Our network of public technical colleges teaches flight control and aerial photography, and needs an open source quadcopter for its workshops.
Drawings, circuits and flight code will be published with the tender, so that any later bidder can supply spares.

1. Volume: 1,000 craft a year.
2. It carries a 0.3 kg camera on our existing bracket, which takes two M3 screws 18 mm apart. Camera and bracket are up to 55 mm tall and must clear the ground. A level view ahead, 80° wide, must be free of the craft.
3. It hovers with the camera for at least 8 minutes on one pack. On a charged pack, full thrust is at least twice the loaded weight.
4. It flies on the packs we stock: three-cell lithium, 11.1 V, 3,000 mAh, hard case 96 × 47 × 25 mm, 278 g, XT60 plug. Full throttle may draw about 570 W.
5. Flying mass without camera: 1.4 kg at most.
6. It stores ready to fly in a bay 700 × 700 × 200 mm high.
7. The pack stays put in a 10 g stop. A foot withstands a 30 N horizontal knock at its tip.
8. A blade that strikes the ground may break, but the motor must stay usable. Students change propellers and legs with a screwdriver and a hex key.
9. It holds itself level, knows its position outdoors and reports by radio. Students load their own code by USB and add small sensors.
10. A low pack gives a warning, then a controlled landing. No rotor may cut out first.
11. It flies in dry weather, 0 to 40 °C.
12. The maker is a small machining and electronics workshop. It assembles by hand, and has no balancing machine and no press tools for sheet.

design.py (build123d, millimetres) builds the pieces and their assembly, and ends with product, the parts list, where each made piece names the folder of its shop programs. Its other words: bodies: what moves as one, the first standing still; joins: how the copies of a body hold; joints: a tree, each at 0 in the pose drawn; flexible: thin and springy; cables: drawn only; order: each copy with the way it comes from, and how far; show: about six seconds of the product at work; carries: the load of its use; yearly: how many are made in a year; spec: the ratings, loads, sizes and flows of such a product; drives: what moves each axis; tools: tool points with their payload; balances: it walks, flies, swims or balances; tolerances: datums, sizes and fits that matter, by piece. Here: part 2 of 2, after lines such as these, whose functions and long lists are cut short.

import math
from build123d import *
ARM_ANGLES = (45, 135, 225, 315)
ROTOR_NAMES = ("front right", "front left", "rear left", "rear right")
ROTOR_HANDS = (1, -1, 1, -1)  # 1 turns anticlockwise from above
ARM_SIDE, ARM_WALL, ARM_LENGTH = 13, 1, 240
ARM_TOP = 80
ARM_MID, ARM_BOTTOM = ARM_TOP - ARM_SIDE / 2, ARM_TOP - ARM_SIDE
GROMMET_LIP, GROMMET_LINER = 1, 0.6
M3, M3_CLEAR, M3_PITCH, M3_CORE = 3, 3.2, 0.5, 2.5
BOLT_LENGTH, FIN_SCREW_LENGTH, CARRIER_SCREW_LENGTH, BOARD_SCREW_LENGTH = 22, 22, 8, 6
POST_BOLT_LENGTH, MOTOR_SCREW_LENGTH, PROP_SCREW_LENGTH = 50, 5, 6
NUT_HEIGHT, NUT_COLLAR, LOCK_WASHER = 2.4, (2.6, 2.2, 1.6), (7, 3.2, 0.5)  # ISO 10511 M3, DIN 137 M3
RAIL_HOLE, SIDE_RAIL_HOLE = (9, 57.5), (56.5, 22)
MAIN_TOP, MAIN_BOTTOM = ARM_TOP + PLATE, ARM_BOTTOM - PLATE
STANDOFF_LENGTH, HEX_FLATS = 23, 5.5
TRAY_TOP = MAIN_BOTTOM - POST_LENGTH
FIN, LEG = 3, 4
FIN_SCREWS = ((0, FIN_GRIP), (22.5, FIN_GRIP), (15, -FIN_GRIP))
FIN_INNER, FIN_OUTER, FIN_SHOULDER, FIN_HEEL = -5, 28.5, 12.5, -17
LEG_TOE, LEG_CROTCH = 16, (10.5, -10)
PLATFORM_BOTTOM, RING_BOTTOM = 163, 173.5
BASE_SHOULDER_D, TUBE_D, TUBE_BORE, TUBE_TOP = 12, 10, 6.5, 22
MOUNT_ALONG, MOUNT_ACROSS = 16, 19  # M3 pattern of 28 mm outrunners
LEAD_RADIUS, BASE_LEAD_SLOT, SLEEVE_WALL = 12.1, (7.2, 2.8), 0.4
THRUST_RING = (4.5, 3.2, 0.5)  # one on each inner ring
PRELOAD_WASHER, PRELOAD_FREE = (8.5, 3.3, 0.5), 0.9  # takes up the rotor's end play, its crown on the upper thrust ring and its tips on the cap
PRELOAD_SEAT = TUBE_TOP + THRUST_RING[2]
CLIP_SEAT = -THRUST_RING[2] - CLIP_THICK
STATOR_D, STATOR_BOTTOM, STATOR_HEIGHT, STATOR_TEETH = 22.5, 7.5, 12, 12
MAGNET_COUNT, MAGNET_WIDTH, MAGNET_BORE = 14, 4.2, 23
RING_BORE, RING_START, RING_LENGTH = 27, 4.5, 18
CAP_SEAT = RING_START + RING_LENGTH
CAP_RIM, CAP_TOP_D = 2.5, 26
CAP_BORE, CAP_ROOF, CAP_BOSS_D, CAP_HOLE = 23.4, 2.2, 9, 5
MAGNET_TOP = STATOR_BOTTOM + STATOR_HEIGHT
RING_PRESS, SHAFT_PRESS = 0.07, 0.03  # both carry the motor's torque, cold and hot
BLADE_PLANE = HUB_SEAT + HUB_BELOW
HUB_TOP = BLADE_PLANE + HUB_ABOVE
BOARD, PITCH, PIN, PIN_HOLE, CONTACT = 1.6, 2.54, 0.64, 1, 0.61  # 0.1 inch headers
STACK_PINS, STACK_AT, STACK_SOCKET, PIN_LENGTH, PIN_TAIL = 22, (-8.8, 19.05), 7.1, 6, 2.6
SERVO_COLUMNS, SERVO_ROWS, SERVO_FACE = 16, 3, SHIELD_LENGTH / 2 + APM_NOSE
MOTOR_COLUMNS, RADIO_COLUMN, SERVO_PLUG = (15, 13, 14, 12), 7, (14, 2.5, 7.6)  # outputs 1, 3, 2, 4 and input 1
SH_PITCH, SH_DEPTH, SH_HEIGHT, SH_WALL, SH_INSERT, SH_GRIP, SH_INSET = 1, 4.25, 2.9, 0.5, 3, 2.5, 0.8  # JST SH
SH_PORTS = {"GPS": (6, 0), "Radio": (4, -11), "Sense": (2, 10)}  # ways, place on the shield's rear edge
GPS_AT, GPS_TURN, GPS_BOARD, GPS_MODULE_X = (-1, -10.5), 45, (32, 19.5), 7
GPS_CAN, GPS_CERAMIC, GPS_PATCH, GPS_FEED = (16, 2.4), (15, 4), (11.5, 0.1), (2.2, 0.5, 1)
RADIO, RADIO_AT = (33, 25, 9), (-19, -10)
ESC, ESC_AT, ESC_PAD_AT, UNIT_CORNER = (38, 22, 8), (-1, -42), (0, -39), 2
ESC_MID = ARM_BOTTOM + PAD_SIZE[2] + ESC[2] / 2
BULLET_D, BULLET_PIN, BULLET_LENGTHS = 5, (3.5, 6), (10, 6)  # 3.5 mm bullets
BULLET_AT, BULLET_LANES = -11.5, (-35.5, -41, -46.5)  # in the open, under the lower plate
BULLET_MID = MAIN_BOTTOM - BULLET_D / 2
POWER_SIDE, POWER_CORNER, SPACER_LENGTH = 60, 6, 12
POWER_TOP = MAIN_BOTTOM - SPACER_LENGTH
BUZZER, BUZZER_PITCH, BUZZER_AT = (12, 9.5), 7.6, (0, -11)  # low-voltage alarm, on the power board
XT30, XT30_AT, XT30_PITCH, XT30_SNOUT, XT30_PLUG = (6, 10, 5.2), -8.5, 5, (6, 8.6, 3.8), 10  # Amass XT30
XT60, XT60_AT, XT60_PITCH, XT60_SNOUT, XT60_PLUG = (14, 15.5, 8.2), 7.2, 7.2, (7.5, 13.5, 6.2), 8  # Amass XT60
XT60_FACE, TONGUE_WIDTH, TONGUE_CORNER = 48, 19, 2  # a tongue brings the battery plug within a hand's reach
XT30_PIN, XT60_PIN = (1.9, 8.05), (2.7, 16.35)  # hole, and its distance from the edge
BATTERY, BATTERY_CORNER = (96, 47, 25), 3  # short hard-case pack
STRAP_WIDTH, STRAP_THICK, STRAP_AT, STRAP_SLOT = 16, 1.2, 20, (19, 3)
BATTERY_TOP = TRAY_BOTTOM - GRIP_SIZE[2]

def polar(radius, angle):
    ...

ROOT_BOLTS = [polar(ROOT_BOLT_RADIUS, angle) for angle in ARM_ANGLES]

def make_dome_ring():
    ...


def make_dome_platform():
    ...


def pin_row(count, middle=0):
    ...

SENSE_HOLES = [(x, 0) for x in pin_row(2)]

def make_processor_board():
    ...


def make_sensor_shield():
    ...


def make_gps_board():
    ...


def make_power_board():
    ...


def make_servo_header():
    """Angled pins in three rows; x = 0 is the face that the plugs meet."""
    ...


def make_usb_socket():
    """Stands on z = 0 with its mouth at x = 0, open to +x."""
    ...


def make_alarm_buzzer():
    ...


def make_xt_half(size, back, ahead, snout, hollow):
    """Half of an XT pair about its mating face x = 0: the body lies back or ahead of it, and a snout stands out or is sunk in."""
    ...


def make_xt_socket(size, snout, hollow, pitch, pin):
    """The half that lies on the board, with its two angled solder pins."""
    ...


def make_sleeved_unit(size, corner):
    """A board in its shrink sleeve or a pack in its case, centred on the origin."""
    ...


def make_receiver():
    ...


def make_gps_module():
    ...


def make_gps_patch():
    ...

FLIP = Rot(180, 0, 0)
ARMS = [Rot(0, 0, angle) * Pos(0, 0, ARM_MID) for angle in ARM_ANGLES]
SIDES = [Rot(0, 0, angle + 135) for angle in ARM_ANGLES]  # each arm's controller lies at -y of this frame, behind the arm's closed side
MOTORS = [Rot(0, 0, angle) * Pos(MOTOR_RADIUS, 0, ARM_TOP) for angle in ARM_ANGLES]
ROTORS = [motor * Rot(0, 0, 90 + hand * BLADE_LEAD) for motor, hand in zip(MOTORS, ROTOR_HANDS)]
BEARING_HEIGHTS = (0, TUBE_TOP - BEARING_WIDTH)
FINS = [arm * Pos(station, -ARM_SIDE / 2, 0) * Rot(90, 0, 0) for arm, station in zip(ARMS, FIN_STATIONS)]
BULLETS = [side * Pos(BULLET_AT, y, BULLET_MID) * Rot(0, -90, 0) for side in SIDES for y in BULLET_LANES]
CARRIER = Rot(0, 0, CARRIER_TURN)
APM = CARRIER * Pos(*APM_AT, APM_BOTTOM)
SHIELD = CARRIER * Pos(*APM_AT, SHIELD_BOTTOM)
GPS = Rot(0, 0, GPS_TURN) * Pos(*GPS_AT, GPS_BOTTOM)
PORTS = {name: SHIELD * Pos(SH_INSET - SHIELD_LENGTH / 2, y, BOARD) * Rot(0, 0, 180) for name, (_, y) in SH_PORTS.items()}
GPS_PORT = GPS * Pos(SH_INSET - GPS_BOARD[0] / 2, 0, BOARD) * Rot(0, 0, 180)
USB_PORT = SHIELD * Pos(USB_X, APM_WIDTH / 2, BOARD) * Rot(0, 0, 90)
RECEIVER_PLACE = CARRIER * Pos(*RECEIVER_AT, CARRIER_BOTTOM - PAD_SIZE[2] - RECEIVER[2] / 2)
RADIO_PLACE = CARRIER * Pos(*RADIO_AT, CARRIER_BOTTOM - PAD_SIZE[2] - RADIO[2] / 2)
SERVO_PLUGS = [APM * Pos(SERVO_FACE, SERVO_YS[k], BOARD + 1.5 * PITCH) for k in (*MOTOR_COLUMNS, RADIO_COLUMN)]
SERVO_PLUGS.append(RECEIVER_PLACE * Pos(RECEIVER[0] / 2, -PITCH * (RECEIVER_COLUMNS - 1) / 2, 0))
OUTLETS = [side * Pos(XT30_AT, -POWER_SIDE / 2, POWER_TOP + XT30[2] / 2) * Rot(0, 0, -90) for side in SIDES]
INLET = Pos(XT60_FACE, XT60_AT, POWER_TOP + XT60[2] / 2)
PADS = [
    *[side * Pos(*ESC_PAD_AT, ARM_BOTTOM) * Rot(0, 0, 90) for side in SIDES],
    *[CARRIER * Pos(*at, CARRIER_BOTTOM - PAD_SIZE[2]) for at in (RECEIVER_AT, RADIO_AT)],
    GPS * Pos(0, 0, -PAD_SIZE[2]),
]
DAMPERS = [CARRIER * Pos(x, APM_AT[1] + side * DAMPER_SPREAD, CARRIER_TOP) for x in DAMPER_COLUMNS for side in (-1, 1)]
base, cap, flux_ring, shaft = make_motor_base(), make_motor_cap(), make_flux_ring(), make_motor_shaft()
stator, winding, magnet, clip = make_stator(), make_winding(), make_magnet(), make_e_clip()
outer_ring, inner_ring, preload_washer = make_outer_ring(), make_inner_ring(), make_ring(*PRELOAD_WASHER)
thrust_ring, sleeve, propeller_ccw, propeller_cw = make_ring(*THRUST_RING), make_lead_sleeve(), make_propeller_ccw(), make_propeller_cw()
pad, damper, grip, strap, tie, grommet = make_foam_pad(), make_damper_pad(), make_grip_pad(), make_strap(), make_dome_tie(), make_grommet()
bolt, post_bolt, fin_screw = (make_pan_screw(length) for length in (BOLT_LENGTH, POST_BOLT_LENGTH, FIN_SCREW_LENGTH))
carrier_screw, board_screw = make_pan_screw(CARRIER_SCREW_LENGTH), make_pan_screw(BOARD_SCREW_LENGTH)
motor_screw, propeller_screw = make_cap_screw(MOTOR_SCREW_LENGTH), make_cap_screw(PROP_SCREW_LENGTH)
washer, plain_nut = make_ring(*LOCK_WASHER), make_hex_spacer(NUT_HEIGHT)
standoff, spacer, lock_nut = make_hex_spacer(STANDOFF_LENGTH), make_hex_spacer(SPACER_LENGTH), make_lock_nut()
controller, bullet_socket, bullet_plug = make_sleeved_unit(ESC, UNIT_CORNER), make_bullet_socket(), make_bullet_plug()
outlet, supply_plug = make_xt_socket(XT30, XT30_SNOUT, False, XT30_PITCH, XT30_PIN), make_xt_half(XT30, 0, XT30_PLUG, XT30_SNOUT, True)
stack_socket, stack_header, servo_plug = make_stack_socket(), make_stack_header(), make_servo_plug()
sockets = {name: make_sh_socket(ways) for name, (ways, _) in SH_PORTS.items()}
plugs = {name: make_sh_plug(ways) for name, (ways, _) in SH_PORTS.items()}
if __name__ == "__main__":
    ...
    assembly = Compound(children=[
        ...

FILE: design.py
        *[place * Pos(*at, FIN) * fin_screw for place in FINS for at in FIN_SCREWS],  # Fin screw
        Pos(0, 0, PLATFORM_BOTTOM) * make_dome_platform(),  # Dome platform-1
        Pos(0, 0, RING_BOTTOM) * make_dome_ring(),  # Dome ring-1
        *[place * tie for place in FINS],  # Dome tie
        *[place * base for place in MOTORS],  # Motor base
        *[place * Pos(side * MOUNT_ALONG / 2, 0, -ARM_WALL) * FLIP * motor_screw for place in MOTORS for side in (-1, 1)],  # Motor screw
        *[place * Pos(0, 0, STATOR_BOTTOM) * stator for place in MOTORS],  # Stator
        *[place * Pos(0, 0, STATOR_BOTTOM) * winding for place in MOTORS],  # Winding
        *[place * Pos(-LEAD_RADIUS, 0, -ARM_WALL) * sleeve for place in MOTORS],  # Lead sleeve
        *[place * Pos(0, 0, z) * outer_ring for place in MOTORS for z in BEARING_HEIGHTS],  # Bearing outer ring
        *[place * Pos(0, 0, z) * inner_ring for place in ROTORS for z in BEARING_HEIGHTS],  # Bearing inner ring
        *[place * shaft for place in ROTORS],  # Motor shaft
        *[place * cap for place in ROTORS],  # Motor cap
        *[place * Pos(0, 0, RING_START) * flux_ring for place in ROTORS],  # Flux ring
        *[place * Rot(0, 0, 360 * k / MAGNET_COUNT) * Pos(0, 0, STATOR_BOTTOM) * magnet for place in ROTORS for k in range(MAGNET_COUNT)],  # Magnet
        *[place * Pos(0, 0, PRELOAD_SEAT) * preload_washer for place in ROTORS],  # Preload washer
        *[place * Pos(0, 0, z) * thrust_ring for z in (-THRUST_RING[2], TUBE_TOP) for place in ROTORS],  # Thrust ring
        *[place * Pos(0, 0, CLIP_SEAT) * clip for place in ROTORS],  # Shaft clip
        *[place * Pos(0, 0, BLADE_PLANE) * propeller_ccw for place in ROTORS[0::2]],  # Propeller CCW
        *[place * Pos(0, 0, BLADE_PLANE) * propeller_cw for place in ROTORS[1::2]],  # Propeller CW
        *[place * Pos(0, 0, HUB_TOP) * washer for place in ROTORS],  # Lock washer
        *[place * Pos(0, 0, HUB_TOP + LOCK_WASHER[2]) * propeller_screw for place in ROTORS],  # Propeller screw
        *[place * pad for place in PADS],  # Foam pad
        *[place * Pos(*ESC_AT, ESC_MID) * controller for place in SIDES],  # Speed controller
        *[place * bullet_socket for place in BULLETS],  # Phase socket
        *[place * bullet_plug for place in BULLETS],  # Phase plug
        *[Pos(*at, POWER_TOP) * spacer for at in ROOT_BOLTS],  # Spacer
        Pos(0, 0, POWER_TOP - BOARD) * make_power_board(),  # Power board-1
        *[Pos(*at, POWER_TOP - BOARD) * FLIP * board_screw for at in ROOT_BOLTS],  # Board screw
        *[place * outlet for place in OUTLETS],  # Supply socket
        *[place * supply_plug for place in OUTLETS],  # Supply plug
        INLET * make_xt_socket(XT60, XT60_SNOUT, True, XT60_PITCH, XT60_PIN),  # Battery socket-1
        INLET * make_xt_half(XT60, 0, XT60_PLUG, XT60_SNOUT, False),  # Battery plug-1
        Pos(*BUZZER_AT, POWER_TOP) * make_alarm_buzzer(),  # Alarm buzzer-1
        Pos(0, 0, BATTERY_TOP - BATTERY[2] / 2) * make_sleeved_unit(BATTERY, BATTERY_CORNER),  # Battery-1
        *[Pos(side * STRAP_AT, 0, TRAY_TOP) * strap for side in (-1, 1)],  # Battery strap
        RECEIVER_PLACE * make_receiver(),  # Receiver-1
        RADIO_PLACE * make_sleeved_unit(RADIO, UNIT_CORNER),  # Telemetry radio-1
        *[place * damper for place in DAMPERS],  # Damper pad
        APM * make_processor_board(),  # Processor board-1
        *[APM * Pos(STACK_AT[0], side * STACK_AT[1], BOARD) * stack_socket for side in (-1, 1)],  # Stack socket
        APM * Pos(SERVO_FACE, 0, BOARD) * make_servo_header(),  # Servo header-1
        *[place * servo_plug for place in SERVO_PLUGS],  # Servo plug
        SHIELD * make_sensor_shield(),  # Sensor shield-1
        *[SHIELD * Pos(STACK_AT[0], side * STACK_AT[1], 0) * stack_header for side in (-1, 1)],  # Stack header
        *[place * sockets["GPS"] for place in (PORTS["GPS"], GPS_PORT)],  # GPS socket
        *[place * plugs["GPS"] for place in (PORTS["GPS"], GPS_PORT)],  # GPS plug
        PORTS["Radio"] * sockets["Radio"],  # Radio socket-1
        PORTS["Radio"] * plugs["Radio"],  # Radio plug-1
        PORTS["Sense"] * sockets["Sense"],  # Sense socket-1
        PORTS["Sense"] * plugs["Sense"],  # Sense plug-1
        USB_PORT * make_usb_socket(),  # USB socket-1
        GPS * make_gps_board(),  # GPS board-1
        GPS * Pos(GPS_MODULE_X, 0, BOARD) * make_gps_module(),  # GPS module-1
        GPS * Pos(GPS_MODULE_X, 0, BOARD + GPS_CAN[1] + GPS_CERAMIC[1]) * make_gps_patch(),  # GPS patch-1
    ])


# ---------------------------------------------------------------- product
def copies(name, *numbers):
    return [f"{name}-{n}" for n in numbers]


def way(place, direction):
    """A direction of that frame, in the product's."""
    return [round(v, 4) for v in (Rot(*place.orientation) * Pos(*direction)).position]


def via(place, point, direction):
    return ["frame", [round(v, 2) for v in (place * Pos(*point)).position], way(place, direction)]


def cable(d, colour, *through):
    return {"d": d, "finish": f"{colour} rubber", "through": list(through)}


def put(names, direction, travel):
    return {"put": [names] if isinstance(names, str) else names, "from": list(direction), "travel": travel}


def thread(male, d, pitch, start, end):
    return [{"male": male, "d": d, "pitch": pitch, "from": [0, 0, start], "to": [0, 0, end]}]


def pan_screw(length, material, finish, form=""):
    return {"bought": f"DIN 85 slotted pan head screw M3x{length}{form}", "material": material, "finish": finish, "threads": thread(True, M3, M3_PITCH, 0, -length)}


UP, DOWN, HOME = (0, 0, 1), (0, 0, -1), Pos(0, 0, 0)
ARM_COPIES = copies("Front arm", 1, 2) + copies("Rear arm", 1, 2)
PROPELLER_COPIES = ["Propeller CCW-1", "Propeller CW-1", "Propeller CCW-2", "Propeller CW-2"]
FOUR = range(1, 5)
bodies, joints, drives, joins, order, cables = {"frame": ["Main plate-1"]}, [], [], [], [], []

for n, name, hand, motor, rotor, arm_place in zip(FOUR, ROTOR_NAMES, ROTOR_HANDS, MOTORS, ROTORS, ARMS):
    pair, trio, tube = (2 * n - 1, 2 * n), (3 * n - 2, 3 * n - 1, 3 * n), ARM_COPIES[n - 1]
    magnets = copies("Magnet", *range(MAGNET_COUNT * (n - 1) + 1, MAGNET_COUNT * n + 1))
    turning = ("Motor shaft", "Motor cap", "Flux ring", "Preload washer", "Thrust ring", "Shaft clip", "Lock washer", "Propeller screw")
    bodies[f"{name} rotor"] = [f"{piece}-{n}" for piece in turning] + magnets + copies("Bearing inner ring", *pair) + [f"Thrust ring-{n + 4}", PROPELLER_COPIES[n - 1]]
    joints.append({"name": name, "type": "hinge", "on": "frame", "moves": f"{name} rotor", "at": list(motor.position), "axis": [0, 0, hand]})
    drives.append({"joint": name, "by": [f"Stator-{n}", f"Flux ring-{n}"], "rated": 0.11, "peak": 0.17, "speed": 7400 * 6})
    joins += [
        [f"Stator-{n}", f"Motor base-{n}", "glue"],
        [f"Lead sleeve-{n}", f"Motor base-{n}", "press"],
        *[[ring, f"Motor base-{n}", "glue"] for ring in copies("Bearing outer ring", *pair)],  # retaining compound
        *[[one, f"Motor base-{n}", "glue"] for one in copies("Motor screw", *pair)],  # threadlocker
        [f"Propeller screw-{n}", f"Motor shaft-{n}", "glue"],  # threadlocker; the collar's flats carry the torque
        [f"Frame bolt-{n}", f"Spacer-{n}", "glue"],  # threadlocker
        [f"Crush sleeve-{n}", tube, "glue"],
        [f"Motor shaft-{n}", f"Motor cap-{n}", "press"],
        [f"Motor cap-{n}", f"Flux ring-{n}", "press"],
        *[[one, f"Flux ring-{n}", "glue"] for one in magnets],
        [f"Shaft clip-{n}", f"Motor shaft-{n}", "snap"],
        [f"Grommet-{n}", tube, "snap"],
        *[[one, f"Leg-{n}", "press"] for one in copies("Leg insert", *trio)],  # knurled and pressed in hot
        *[[f"Dome tie-{n}", other, "tie"] for other in (f"Dome fin-{n}", "Dome ring-1", "Dome platform-1")],
        *[[f"Phase plug-{k}", f"Phase socket-{k}", "press"] for k in trio],
        [f"Foam pad-{n}", "Main plate-1", "glue"],
        [f"Foam pad-{n}", f"Speed controller-{n}", "glue"],
        [f"Supply socket-{n}", "Power board-1", "solder"],
        [f"Supply plug-{n}", f"Supply socket-{n}", "press"],
    ]
    order += [
        {"group": f"{name} bell", "steps": [
            {"put": [f"Motor cap-{n}"]}, put(f"Motor shaft-{n}", UP, 40), put(f"Flux ring-{n}", DOWN, 30), put(magnets, DOWN, 25)]},
        {"group": f"{name} motor", "steps": [
            {"put": [f"Motor base-{n}"]},
            put([f"Bearing outer ring-{pair[0]}", f"Bearing inner ring-{pair[0]}"], DOWN, 10),
            put([f"Bearing outer ring-{pair[1]}", f"Bearing inner ring-{pair[1]}"], UP, 10),
            put([f"Stator-{n}", f"Winding-{n}"], UP, 25),
            put(f"Lead sleeve-{n}", DOWN, 10),
            put(f"Thrust ring-{n + 4}", UP, 10),
            put(f"Preload washer-{n}", UP, 10),
            put(f"@{name} bell", UP, 30),
            put(f"Thrust ring-{n}", DOWN, 10),
            put(f"Shaft clip-{n}", way(rotor, (-1, 0, 0)), 20)]},
        {"group": f"{name} arm", "steps": [  # the motor's plugs drop through the tube and out of its slot, and the grommet goes on over them
            {"put": [tube]},
            put(f"Crush sleeve-{n}", DOWN, 15),
            put(f"@{name} motor", UP, 15),
            put(copies("Motor screw", *pair), DOWN, 25),
            put(f"Grommet-{n}", way(arm_place, (0, -1, 0)), 10)]},
    ]

joins += [
    *[[f"Foam pad-{k}", other, "glue"] for k, others in (
        (5, ("Carrier plate-1", "Receiver-1")), (6, ("Carrier plate-1", "Telemetry radio-1")), (7, ("Dome platform-1", "GPS board-1"))) for other in others],
    *[[one, other, "glue"] for one in copies("Damper pad", *FOUR) for other in ("Carrier plate-1", "Processor board-1")],
    *[[f"Grip pad-{k}", "Battery plate-1", "glue"] for k in (1, 2)],
    *[[f"Stop screw-{k}", f"Battery stop-{k}", "glue"] for k in (1, 2)],  # threadlocker
    *[[one, other, "tie"] for one in copies("Battery strap", 1, 2) for other in ("Battery plate-1", "Battery-1")],  # closed by hook and loop
    ["Battery socket-1", "Power board-1", "solder"],
    ["Alarm buzzer-1", "Power board-1", "solder"],
    ["Battery plug-1", "Battery socket-1", "press"],
    *[[one, "Processor board-1", "solder"] for one in ("Stack socket-1", "Stack socket-2", "Servo header-1")],
    *[[one, "Sensor shield-1", "solder"] for one in ("Stack header-1", "Stack header-2", "GPS socket-1", "Radio socket-1", "Sense socket-1", "USB socket-1")],
    *[[one, "GPS board-1", "solder"] for one in ("GPS module-1", "GPS socket-2")],
    *[[f"Stack header-{k}", f"Stack socket-{k}", "press"] for k in (1, 2)],
    *[[f"{port} plug-{k}", f"{port} socket-{k}", "press"] for port, k in (("GPS", 1), ("GPS", 2), ("Radio", 1), ("Sense", 1))],
    *[[one, "Servo header-1", "press"] for one in copies("Servo plug", 1, 2, 3, 4, 5)],
    ["Servo plug-6", "Receiver-1", "press"],
]


def bolt_arm(n):
    return [put([f"Frame bolt-{n}", f"Frame bolt-{n + 4}", f"Post bolt-{n}"], UP, 55), put([f"Spacer-{n}", *copies("Lock nut", n, n + 4)], DOWN, 40)]


def tie_fin(n):
    return {"put": [f"Dome tie-{n}"], "in_place": "tied"}


NOSEWARD, TAILWARD = way(CARRIER, (-1, 0, 0)), way(CARRIER, (1, 0, 0))
order += [
    {"group": "upper plate", "steps": [
        {"put": ["Main plate-2"]}, put(copies("Standoff", *FOUR), UP, 10), put(copies("Carrier screw", *FOUR), DOWN, 15)]},
    {"group": "power board", "steps": [
        {"put": ["Power board-1"]}, put(copies("Supply socket", *FOUR) + ["Battery socket-1", "Alarm buzzer-1"], UP, 10)]},
    {"group": "battery plate", "steps": [
        {"put": ["Battery plate-1"]}, put(copies("Grip pad", 1, 2) + copies("Battery stop", 1, 2), DOWN, 10), put(copies("Stop screw", 1, 2), UP, 10)]},
    {"group": "carrier", "steps": [
        {"put": ["Carrier plate-1"]}, put(copies("Carrier screw", 9, 10), UP, 10), put(copies("Carrier nut", 1, 2), DOWN, 10),
        put(copies("Foam pad", 5, 6), DOWN, 10), put(["Receiver-1", "Telemetry radio-1"], DOWN, 10),
        put("Servo plug-6", TAILWARD, 45), put(copies("Damper pad", *FOUR), UP, 10)]},
    {"group": "processor board", "steps": [
        {"put": ["Processor board-1"]}, put(["Stack socket-1", "Stack socket-2", "Servo header-1"], UP, 10)]},
    {"group": "sensor shield", "steps": [
        {"put": ["Sensor shield-1"]}, put(["GPS socket-1", "Radio socket-1", "Sense socket-1", "USB socket-1"], UP, 10), put(copies("Stack header", 1, 2), DOWN, 10)]},
    {"group": "autopilot", "steps": [{"put": ["@processor board"]}, put("@sensor shield", UP, 15)]},
    {"group": "GPS", "steps": [
        {"put": ["GPS board-1"]}, put(["GPS module-1", "GPS patch-1"], UP, 10), put("GPS socket-2", UP, 10), put("GPS plug-2", way(GPS, (-1, 0, 0)), 10)]},
    {"group": "platform", "steps": [{"put": ["Dome platform-1"]}, put("Foam pad-7", UP, 10), put("@GPS", UP, 10)]},
    {"group": "dome", "steps": [
        {"put": ["Dome fin-1"]},
        put("Dome ring-1", way(ARMS[0], (-1, 0, 0)), 15),
        {"put": ["@platform"], "path": [way(ARMS[0], (-10, 0, 0)), [0, 0, -20]]},
        tie_fin(1),
        *[step for n in (2, 3, 4) for step in (put(f"Dome fin-{n}", way(ARMS[n - 1], (1, 0, 0)), 15), tie_fin(n))]]},
    {"put": ["Main plate-1"]},
    put(copies("Foam pad", *FOUR), UP, 10),
    put(copies("Speed controller", *FOUR), UP, 20),
    put(f"@{ROTOR_NAMES[0]} arm", UP, 20),
    put("@upper plate", UP, 40),
    *bolt_arm(1),
    *[step for n in (2, 3, 4) for step in (put(f"@{ROTOR_NAMES[n - 1]} arm", way(ARMS[n - 1], (1, 0, 0)), 65), *bolt_arm(n))],
    put(copies("Phase socket", *range(1, 13)), DOWN, 20),
    *[{"put": copies("Phase plug", 3 * n - 2, 3 * n - 1, 3 * n), "path": [way(SIDES[n - 1], (-8, 0, 0)), [0, 0, -35]]} for n in FOUR],
    put("@power board", DOWN, 35),
    put(copies("Board screw", *FOUR), DOWN, 15),
    *[put(f"Supply plug-{n}", way(OUTLETS[n - 1], (1, 0, 0)), 35) for n in FOUR],
    put(copies("Post", *FOUR), DOWN, 40),
    put("@battery plate", DOWN, 20),
    put(copies("Post", 5, 6, 7, 8), DOWN, 20),
    put(copies("Lock nut", 9, 10, 11, 12), DOWN, 15),
    put("@carrier", UP, 30),
    put(copies("Carrier screw", 5, 6, 7, 8), UP, 15),
    put("@autopilot", UP, 15),
    *[put(one, TAILWARD, 15) for one in copies("Servo plug", 1, 2, 3, 4, 5)],
    put(["GPS plug-1", "Radio plug-1", "Sense plug-1"], NOSEWARD, 15),
    put("@dome", UP, 80),
    *[step for n in FOUR for step in (
        {"group": f"leg {n}", "steps": [{"put": [f"Leg-{n}"]}, put(copies("Leg insert", 3 * n - 2, 3 * n - 1, 3 * n), way(ARMS[n - 1], (0, 1, 0)), 10)]},
        put(f"@leg {n}", way(ARMS[n - 1], (0, 1, 0)), 15),
        put(copies("Fin screw", 3 * n - 2, 3 * n - 1, 3 * n), way(ARMS[n - 1], (0, -1, 0)), 25))],
    put(PROPELLER_COPIES, UP, 20),
    put(copies("Lock washer", *FOUR), UP, 10),
    put(copies("Propeller screw", *FOUR), UP, 12),
    put("Battery-1", DOWN, 25),
    {"put": copies("Battery strap", 1, 2), "in_place": "threaded"},
    put("Battery plug-1", (1, 0, 0), 45),
]

# Rails
#   11.1 V, 52 A at full throttle: battery, 12 AWG leads, XT60 (the only isolator), power board, a 20 A fuse and XT30 for each controller, 16 AWG leads
#     The pack is charged off the craft. The controllers have no low-voltage cut-off: the autopilot reads the fused sense lead (0.5 A), beeps at 10.5 V and lands at 9.9 V
#     A voltage detector on the power board sounds the alarm buzzer at 10.5 V, without the autopilot
#   5 V, 2 A: the regulator in the front right controller alone, by its signal lead; processor board 0.1 A, shield 0.15 A, receiver 0.05 A, radio 0.25 A
#   3.3 V, 0.15 A: a regulator on the shield for its sensors, and one on the GPS board
# Each motor: three 20 AWG phase wires through its arm to bullets under the lower plate, and on to its controller, which senses the rotor by back EMF
# Each controller: pulse and ground from the processor board (1 front right, 2 rear left, 3 front left, 4 rear right); the receiver: three cores to input 1
# Gyros, accelerometer, compass, barometer and buzzer lie on the shield; GPS, telemetry radio and battery sense plug into its rear edge, and USB into its side
# No brakes, encoders or stop button: the pilot disarms by radio
PHASE_WIRE, SUPPLY_WIRE, BATTERY_WIRE, SERVO_WIRE, SIGNAL_WIRE = 1.8, 2.2, 4, 1.2, 0.6
SERIAL_CORES = ("black", "red", "black", "black")  # ground, 5 V, transmit, receive, from pin 1 on
SERVO_CORES = ("black", "red", "white")  # ground, 5 V, pulse, from the header's lowest row up
PHASE_BEND, SUPPLY_BEND = 3 * PHASE_WIRE + 0.1, 3 * SUPPLY_WIRE
SLOT_EXITS, PHASE_PADS, SUPPLY_PADS = (41, 44, 47), (-45, -47.5, -50), (-47.6, -50.2)  # along the arm, and across the controller's two ends
AHEAD, BACK, LEFT, RIGHT = (1, 0, 0), (-1, 0, 0), (0, 1, 0), (0, -1, 0)
BATTERY_END, BATTERY_LOOP = BATTERY[0] / 2 - XT60_FACE, 14
ESC_MOTOR_END, ESC_SUPPLY_END, ESC_INNER_SIDE = ESC_AT[0] + ESC[0] / 2, ESC_AT[0] - ESC[0] / 2, ESC_AT[1] + ESC[1] / 2


def lead(d, colours, across, *through):
    """A round bundle of cores; the first starts toward across, and they keep their order round each bend."""
    radius = d / 2 / math.sin(math.pi / len(colours))
    cores, normal, heading = [[] for _ in colours], Vector(across), Vector(through[0][2]).normalized()
    for body, point, direction in through:
        turned = Vector(direction).normalized()
        normal, heading = normal - (heading + turned) * (normal.dot(turned) / (1 + heading.dot(turned))), turned
        for k, core in enumerate(cores):
            u, v = polar(radius, 360 * k / len(colours))
            core.append([body, [round(c, 2) for c in Vector(point) + normal * u + heading.cross(normal) * v], direction])
    return [cable(d, colour, *core) for colour, core in zip(colours, cores)]


def plugged(cores, end, plug, contacts):
    """Fans the first (0) or last (-1) end of a lead out, each core to its own contact of that plug."""
    for core, contact in zip(cores, contacts):
        core["through"][end][1] = via(plug, contact, AHEAD)[1]
    return cores


def servo_contacts(colours):
    return [(SERVO_PLUG[0], 0, pin_row(SERVO_ROWS)[SERVO_CORES.index(colour)]) for colour in colours]


def sh_contacts(name):
    ways = SH_PORTS[name][0]
    return [(SH_GRIP, SH_PITCH * (k - (ways - 1) / 2), SH_HEIGHT / 2) for k in range(ways)]


def servo_lead(plug, colours, *onward):
    """Out of a plug on the servo header, down, and back under the carrier."""
    tail = SERVO_PLUG[0]
    cores = lead(SERVO_WIRE, colours, DOWN, via(plug, (tail, 0, 0), AHEAD), via(plug, (tail + 6.5, 0, -7.5), DOWN),
                 via(plug, (tail - 1, 0, -14.5), (-1, 0, -0.25)), *onward)
    return plugged(cores, 0, plug, servo_contacts(colours))


def u_turn(place, x, y, way_out):
    """From between the main plates down through a window, and back at the height of the bullets."""
    dx, dy, _ = way_out
    return [via(place, (x, y, BULLET_MID + 2 * PHASE_BEND), way_out), via(place, (x + dx * PHASE_BEND, y + dy * PHASE_BEND, BULLET_MID + PHASE_BEND), DOWN),
            via(place, (x, y, BULLET_MID), (-dx, -dy, 0))]


def port_lead(name, port, colours, *onward):
    cores = lead(SIGNAL_WIRE, colours, way(port, RIGHT), via(port, (SH_GRIP, 0, SH_HEIGHT / 2), AHEAD), *onward)
    return plugged(cores, 0, port, sh_contacts(name))


for angle, motor, side, outlet_place, plug in zip(ARM_ANGLES, MOTORS, SIDES, OUTLETS, SERVO_PLUGS):
    along_arm = Rot(0, 0, angle)
    for lane, exit_radius, y, pad_y in zip((2, 0, -2), SLOT_EXITS, BULLET_LANES, PHASE_PADS):
        cables += [
            cable(PHASE_WIRE, "black", via(motor, (-10, lane, 6.6), (-1, 0, -0.8)), via(motor, (-LEAD_RADIUS, lane, 3), DOWN),
                  via(motor, (-LEAD_RADIUS, lane, -ARM_WALL), DOWN), via(motor, (-LEAD_RADIUS - 8, lane, -9), BACK),
                  via(along_arm, (exit_radius + 8, lane, ARM_MID), BACK), *u_turn(along_arm, exit_radius, -ARM_SIDE / 2 - GROMMET_LIP, RIGHT),
                  via(along_arm, (exit_radius, 0, BULLET_MID), LEFT), via(side, (BULLET_AT - BULLET_LENGTHS[1], y, BULLET_MID), AHEAD)),
            cable(PHASE_WIRE, "black", *u_turn(side, ESC_MOTOR_END, pad_y, AHEAD), via(side, (BULLET_AT + BULLET_LENGTHS[0], y, BULLET_MID), BACK))]
    for colour, lane, y in zip(("red", "black"), (-XT30_PITCH / 2, XT30_PITCH / 2), SUPPLY_PADS):
        low, x = outlet_place.position.Z, ESC_SUPPLY_END - SUPPLY_BEND
        cables.append(cable(
            SUPPLY_WIRE, colour, via(outlet_place, (XT30_PLUG, lane, 0), AHEAD), via(side, (ESC_SUPPLY_END, y, low), BACK),
            via(side, (x, y, low + SUPPLY_BEND), UP), via(side, (x, y, ESC_MID - SUPPLY_BEND), UP), via(side, (ESC_SUPPLY_END, y, ESC_MID), AHEAD)))
    riser = (CARRIER.inverse() * side * Pos(-3, -3, 0)).position
    cables += servo_lead(plug, SERVO_CORES if plug is SERVO_PLUGS[0] else SERVO_CORES[::2],
                         via(plug, (-14, 0, -25), (-1, 0, -0.3)), via(CARRIER, (riser.X + 7, riser.Y, 87), BACK), via(side, (-3, -3, ARM_TOP), DOWN),
                         via(side, (-3, -10, ESC_MID), RIGHT), via(side, (-3, ESC_INNER_SIDE, ESC_MID), RIGHT))
sense_lead = port_lead("Sense", PORTS["Sense"], ("red", "black"), via(PORTS["Sense"], (15, 0, -14), DOWN), via(CARRIER, (-36, 5, 88), AHEAD),
                       via(CARRIER, (-8, 1, 88), AHEAD), via(HOME, (0, 0, ARM_TOP), DOWN))
for core, hole in zip(sense_lead, SENSE_HOLES):
    core["through"].append(via(HOME, (*hole, POWER_TOP), DOWN))
receiver_lead = servo_lead(SERVO_PLUGS[4], SERVO_CORES, via(CARRIER, (40, 1, 95), (-1, 0.5, 0)), via(SERVO_PLUGS[5], (SERVO_PLUG[0], 0, 0), BACK))
gps_lead = port_lead("GPS", GPS_PORT, SERIAL_CORES, via(CARRIER, (4, -22.5, 169), (-1, 0.1, -0.1)), via(CARRIER, (-15, -15.5, 166), (-1, 0.45, 0)),
                     via(CARRIER, (-33, -6.5, 165.8), (-1, 0.4, -0.15)), via(CARRIER, (-42, -3, 152), DOWN),
                     via(PORTS["GPS"], (9, 0, 9), DOWN), via(PORTS["GPS"], (SH_GRIP, 0, SH_HEIGHT / 2), BACK))
cables += [
    *[cable(BATTERY_WIRE, colour, via(INLET, (XT60_PLUG, lane, 0), AHEAD), via(INLET, (XT60_PLUG + BATTERY_LOOP, lane, -BATTERY_LOOP), DOWN),
            via(INLET, (XT60_PLUG, lane, -2 * BATTERY_LOOP), BACK), via(INLET, (BATTERY_END, lane, -2 * BATTERY_LOOP), BACK))
      for colour, lane in (("red", -XT60_PITCH / 2), ("black", XT60_PITCH / 2))],
    *plugged(receiver_lead, -1, SERVO_PLUGS[5] * FLIP, servo_contacts(SERVO_CORES)),  # the receiver hangs upside down
    *port_lead("Radio", PORTS["Radio"], SERIAL_CORES, via(PORTS["Radio"], (15, 0, -14), DOWN), via(RADIO_PLACE, (-RADIO[0] / 2, -4, 0), AHEAD)),
    *sense_lead,
    *plugged(gps_lead, -1, PORTS["GPS"], sh_contacts("GPS")),
]

TOE = ((LEG_TOE + FIN_OUTER) / 2, -ARM_MID, -ARM_SIDE - LEG / 2)
MOTOR_UNIT = "wound stator of a 2830 brushless outrunner motor, 850 rpm/V, 11.1 V 15 A"
BEARING_UNIT = "miniature ball bearing R2-5ZZ 3.175 x 7.938 x 3.571"
GPS_UNIT = "MediaTek GPS module 3.3 V with ceramic patch antenna"
product = {
    "name": "Quadcopter",
    "yearly": 1000,
    "pieces": {
        "Front arm": {"folder": "arm", "material": "aluminium 6063-T6", "finish": "#ee4e23 paint"},
        "Rear arm": {"folder": "arm", "material": "aluminium 6063-T6", "finish": "#a4a4a4 paint"},
        "Main plate": {"folder": "main_plate", "material": "FR4", "finish": "#aeb2d2 plastic"},
        "Carrier plate": {"folder": "carrier_plate", "material": "FR4", "finish": "white plastic"},
        "Battery plate": {"folder": "battery_plate", "material": "FR4", "finish": "white plastic"},
        "Post": {"folder": "post", "material": "acetal (POM)", "finish": "white plastic"},
        "Dome fin": {"folder": "dome_fin", "material": "PC", "finish": "#d8d8d8 plastic"},
        "Leg": {"folder": "leg", "material": "PC", "finish": "#d8d8d8 plastic"},
        "Dome ring": {"folder": "dome_ring", "material": "FR4", "finish": "white plastic"},
        "Dome platform": {"folder": "dome_platform", "material": "FR4", "finish": "white plastic"},
        "Foam pad": {"folder": "foam_pad", "material": "foam", "finish": "white foam"},
        "Damper pad": {"folder": "damper_pad", "material": "foam", "finish": "black foam"},
        "Grip pad": {"folder": "grip_pad", "material": "rubber", "finish": "black rubber"},
        "Motor base": {"folder": "motor_base", "material": "aluminium 6061-T6", "finish": "#b0b4d2 anodised aluminium"},
        "Motor cap": {"folder": "motor_cap", "material": "aluminium 6061-T6", "finish": "#b0b4d2 anodised aluminium"},
        "Flux ring": {"folder": "flux_ring", "material": "mild steel S235", "finish": "#b524b8 paint"},
        "Motor shaft": {"folder": "motor_shaft", "material": "stainless steel 420", "finish": "steel"},
        "Propeller CCW": {"folder": "propeller_ccw", "material": "PA6-GF30", "finish": "#ff4500 plastic"},

        "Propeller CW": {"folder": "propeller_cw", "material": "PA6-GF30", "finish": "#ff4500 plastic"},
        "Power board": {"folder": "power_board", "material": "FR4", "finish": "white plastic"},
        "Processor board": {"folder": "processor_board", "material": "FR4", "finish": "#d8352a plastic"},
        "Sensor shield": {"folder": "sensor_shield", "material": "FR4", "finish": "#16407e plastic"},
        "GPS board": {"folder": "gps_board", "material": "FR4", "finish": "#16407e plastic"},
        "Stator": {"bought": MOTOR_UNIT, "material": "electrical steel M270-35A", "finish": "#4f8a3c paint", "grams": 17},
        "Winding": {"bought": MOTOR_UNIT, "material": "copper", "finish": "copper", "grams": 9},
        "Lead sleeve": {"bought": "silicone insulating sleeve 4 mm, 5 long", "material": "silicone", "finish": "black rubber"},
        "Magnet": {"bought": "neodymium arc magnet N42SH 12 x 4.2 x 2", "material": "steel", "finish": "nickel", "grams": 0.75},
        "Bearing outer ring": {"bought": BEARING_UNIT, "material": "steel", "finish": "steel", "grams": 0.6},
        "Bearing inner ring": {"bought": BEARING_UNIT, "material": "steel", "finish": "steel", "grams": 0.25},
        "Thrust ring": {"bought": "brass shim washer 3.2 x 4.5 x 0.5", "material": "brass", "finish": "brass"},
        "Shaft clip": {"bought": "DIN6799 2.3"},
        "Preload washer": {"bought": f"single-wave spring washer 3.3 x 8.5 x 0.12, {PRELOAD_FREE} high free, 5 N at {PRELOAD_WASHER[2]}", "material": "spring steel", "finish": "blackened steel"},
        "Lock washer": {"bought": "DIN137 M3", "finish": "steel"},
        "Propeller screw": {"bought": f"ISO4762 M3x{PROP_SCREW_LENGTH}", "finish": "steel"},
        "Motor screw": {"bought": f"ISO4762 M3x{MOTOR_SCREW_LENGTH}"},
        "Leg insert": {"bought": f"INSERT M3x{LEG}"},
        "Crush sleeve": {"bought": "aluminium round spacer 5 x 3.2 x 12", "material": "aluminium 6061-T6", "finish": "aluminium"},
        "Lock nut": {"bought": "ISO10511 M3"},
        "Frame bolt": pan_screw(BOLT_LENGTH, "steel", "zinc steel"),
        "Post bolt": pan_screw(POST_BOLT_LENGTH, "steel", "zinc steel", ", fully threaded"),  # the arm's lock nut runs up to the lower plate
        "Stop screw": pan_screw(BOARD_SCREW_LENGTH, "steel", "zinc steel"),
        "Board screw": pan_screw(BOARD_SCREW_LENGTH, "PA6", "white plastic"),
        "Fin screw": pan_screw(FIN_SCREW_LENGTH, "steel", "#f4f4f4 zinc steel"),  # with a nylon locking patch: liquid threadlocker would craze the polycarbonate
        "Carrier screw": pan_screw(CARRIER_SCREW_LENGTH, "PA6", "white plastic"),
        "Carrier nut": {"bought": "nylon hex nut M3", "material": "PA6", "finish": "white plastic", "threads": thread(False, M3, M3_PITCH, 0, NUT_HEIGHT)},
        "Standoff": {"bought": "nylon hex standoff M3x23", "material": "PA6", "finish": "white plastic", "threads": thread(False, M3, M3_PITCH, 0, STANDOFF_LENGTH)},
        **{name: {"bought": "brass hex spacer M3x12", "material": "brass", "finish": "nickel", "threads": thread(False, M3, M3_PITCH, 0, SPACER_LENGTH)}
           for name in ("Spacer", "Battery stop")},
        "Dome tie": {"bought": "miniature cable tie 1.8 x 71", "material": "PA6", "finish": "white plastic", "flexible": True},
        "Grommet": {"bought": "oval rubber grommet 18 x 7", "material": "rubber", "finish": "#a4a4a4 rubber"},
        "Battery strap": {"bought": "hook-and-loop strap 16 x 200", "material": "fabric", "finish": "#a4a4a4 fabric", "grams": 3},
        "Battery": {"bought": "lithium polymer battery pack in a hard case, 3S 11.1 V 3000 mAh 25C", "finish": "#b9c2c6 plastic", "grams": 278},
        "Speed controller": {"bought": "brushless multirotor speed controller 11.1 V 20 A with 5 V 2 A regulator", "finish": "white plastic", "grams": 25},
        "Receiver": {"bought": "2.4 GHz radio receiver, 8 channels, PPM output, 5 V", "finish": "#555555 plastic", "grams": 15},
        "Telemetry radio": {"bought": "XBee-PRO telemetry radio on its 5 V adapter", "finish": "#2a5caa plastic", "grams": 12},
        "GPS module": {"bought": GPS_UNIT, "material": "ceramic", "finish": "#d9a77c plastic", "grams": 6},
        "GPS patch": {"bought": GPS_UNIT, "material": "silver", "finish": "#d8e6ff paint", "grams": 0.1},
        "Phase socket": {"bought": "3.5 mm bullet connector socket 30 A, sleeved", "finish": "black plastic", "grams": 0.7},
        "Phase plug": {"bought": "3.5 mm bullet connector plug 30 A, sleeved", "finish": "black plastic", "grams": 0.7},
        "Supply socket": {"bought": "XT30PW-F connector socket 15 A, 30 A peak", "finish": "yellow plastic", "grams": 1.2},
        "Supply plug": {"bought": "XT30U-M connector plug 15 A, 30 A peak", "finish": "yellow plastic", "grams": 1},
        "Battery socket": {"bought": "XT60PW-M connector socket 60 A", "finish": "yellow plastic", "grams": 4},
        "Battery plug": {"bought": "XT60-F connector plug 60 A", "finish": "yellow plastic", "grams": 3.5},
        "Stack socket": {"bought": "pin socket 1 x 22, 2.54 mm, 7.1 high", "finish": "black plastic", "grams": 1.8},
        "Stack header": {"bought": "pin header 1 x 22, 2.54 mm", "finish": "black plastic", "grams": 1.2},
        "Servo header": {"bought": "angled pin header 3 x 16, 2.54 mm", "finish": "black plastic", "grams": 4},
        "Servo plug": {"bought": "servo plug, 3 ways, 2.54 mm", "finish": "black plastic", "grams": 0.4},
        "USB socket": {"bought": "USB-C receptacle, USB 2.0, 16 contacts", "material": "steel", "finish": "nickel", "grams": 1},
        "Alarm buzzer": {"bought": "active buzzer 12 V, 12 x 9.5, pins 7.6 apart", "finish": "black plastic", "grams": 2},
        **{f"{name} {half}": {"bought": f"JST SH connector {half}, {ways} ways", "finish": "#f3e6b0 plastic", "grams": 0.1}
           for name, (ways, _) in SH_PORTS.items() for half in ("socket", "plug")},
    },
    "bodies": bodies,
    "joins": joins,
    "joints": joints,
    "drives": drives,
    "tools": [{"on": "Main plate-1", "at": [0, RAIL_HOLE[1], MAIN_BOTTOM], "payload_kg": 0.3}],  # a camera bracket bolts under the front rail's two holes
    "balances": True,
    "tolerances": {  # the press fits of the bell
        "Motor shaft": {"features": [{"at": [(CAP_HOLE + SHAFT_PRESS) / 2, 0, CAP_SEAT + CAP_RIM], "size": "h6"}]},
        "Motor cap": {"features": [{"at": [CAP_HOLE / 2, 0, CAP_SEAT + CAP_RIM], "size": "H7"},
                                   {"at": [(RING_BORE + RING_PRESS) / 2, 0, (MAGNET_TOP + CAP_SEAT) / 2], "size": "h7"}]},
        "Flux ring": {"features": [{"at": [RING_BORE / 2, 0, RING_LENGTH / 2], "size": "H7"}]}},
    "cables": cables,
    "order": order,
    "show": [
        {"move": {name: 180 for name in ROTOR_NAMES}, "seconds": 1.5},
        {"move": {name: 2520 for name in ROTOR_NAMES}, "seconds": 4.5, "steady": True},
    ],
    "carries": [{"on": ["Main plate-1"], "newtons": 3}, {"on": ["Battery plate-1"], "newtons": 3}],
    "spec": {"grams": 1280, "volts": 11.1, "watts": 570,
             "loads": [
                 *[{"on": one, "newtons": 8.9, "way": UP} for one in PROPELLER_COPIES],  # full thrust
                 {"on": "Leg-1", "newtons": 30, "way": way(FINS[0], BACK), "at": via(FINS[0], TOE, BACK)[1]},  # a knock on a toe
                 {"on": "Battery stop-2", "newtons": 27, "way": AHEAD}]},  # the pack, stopped at 10 g
}
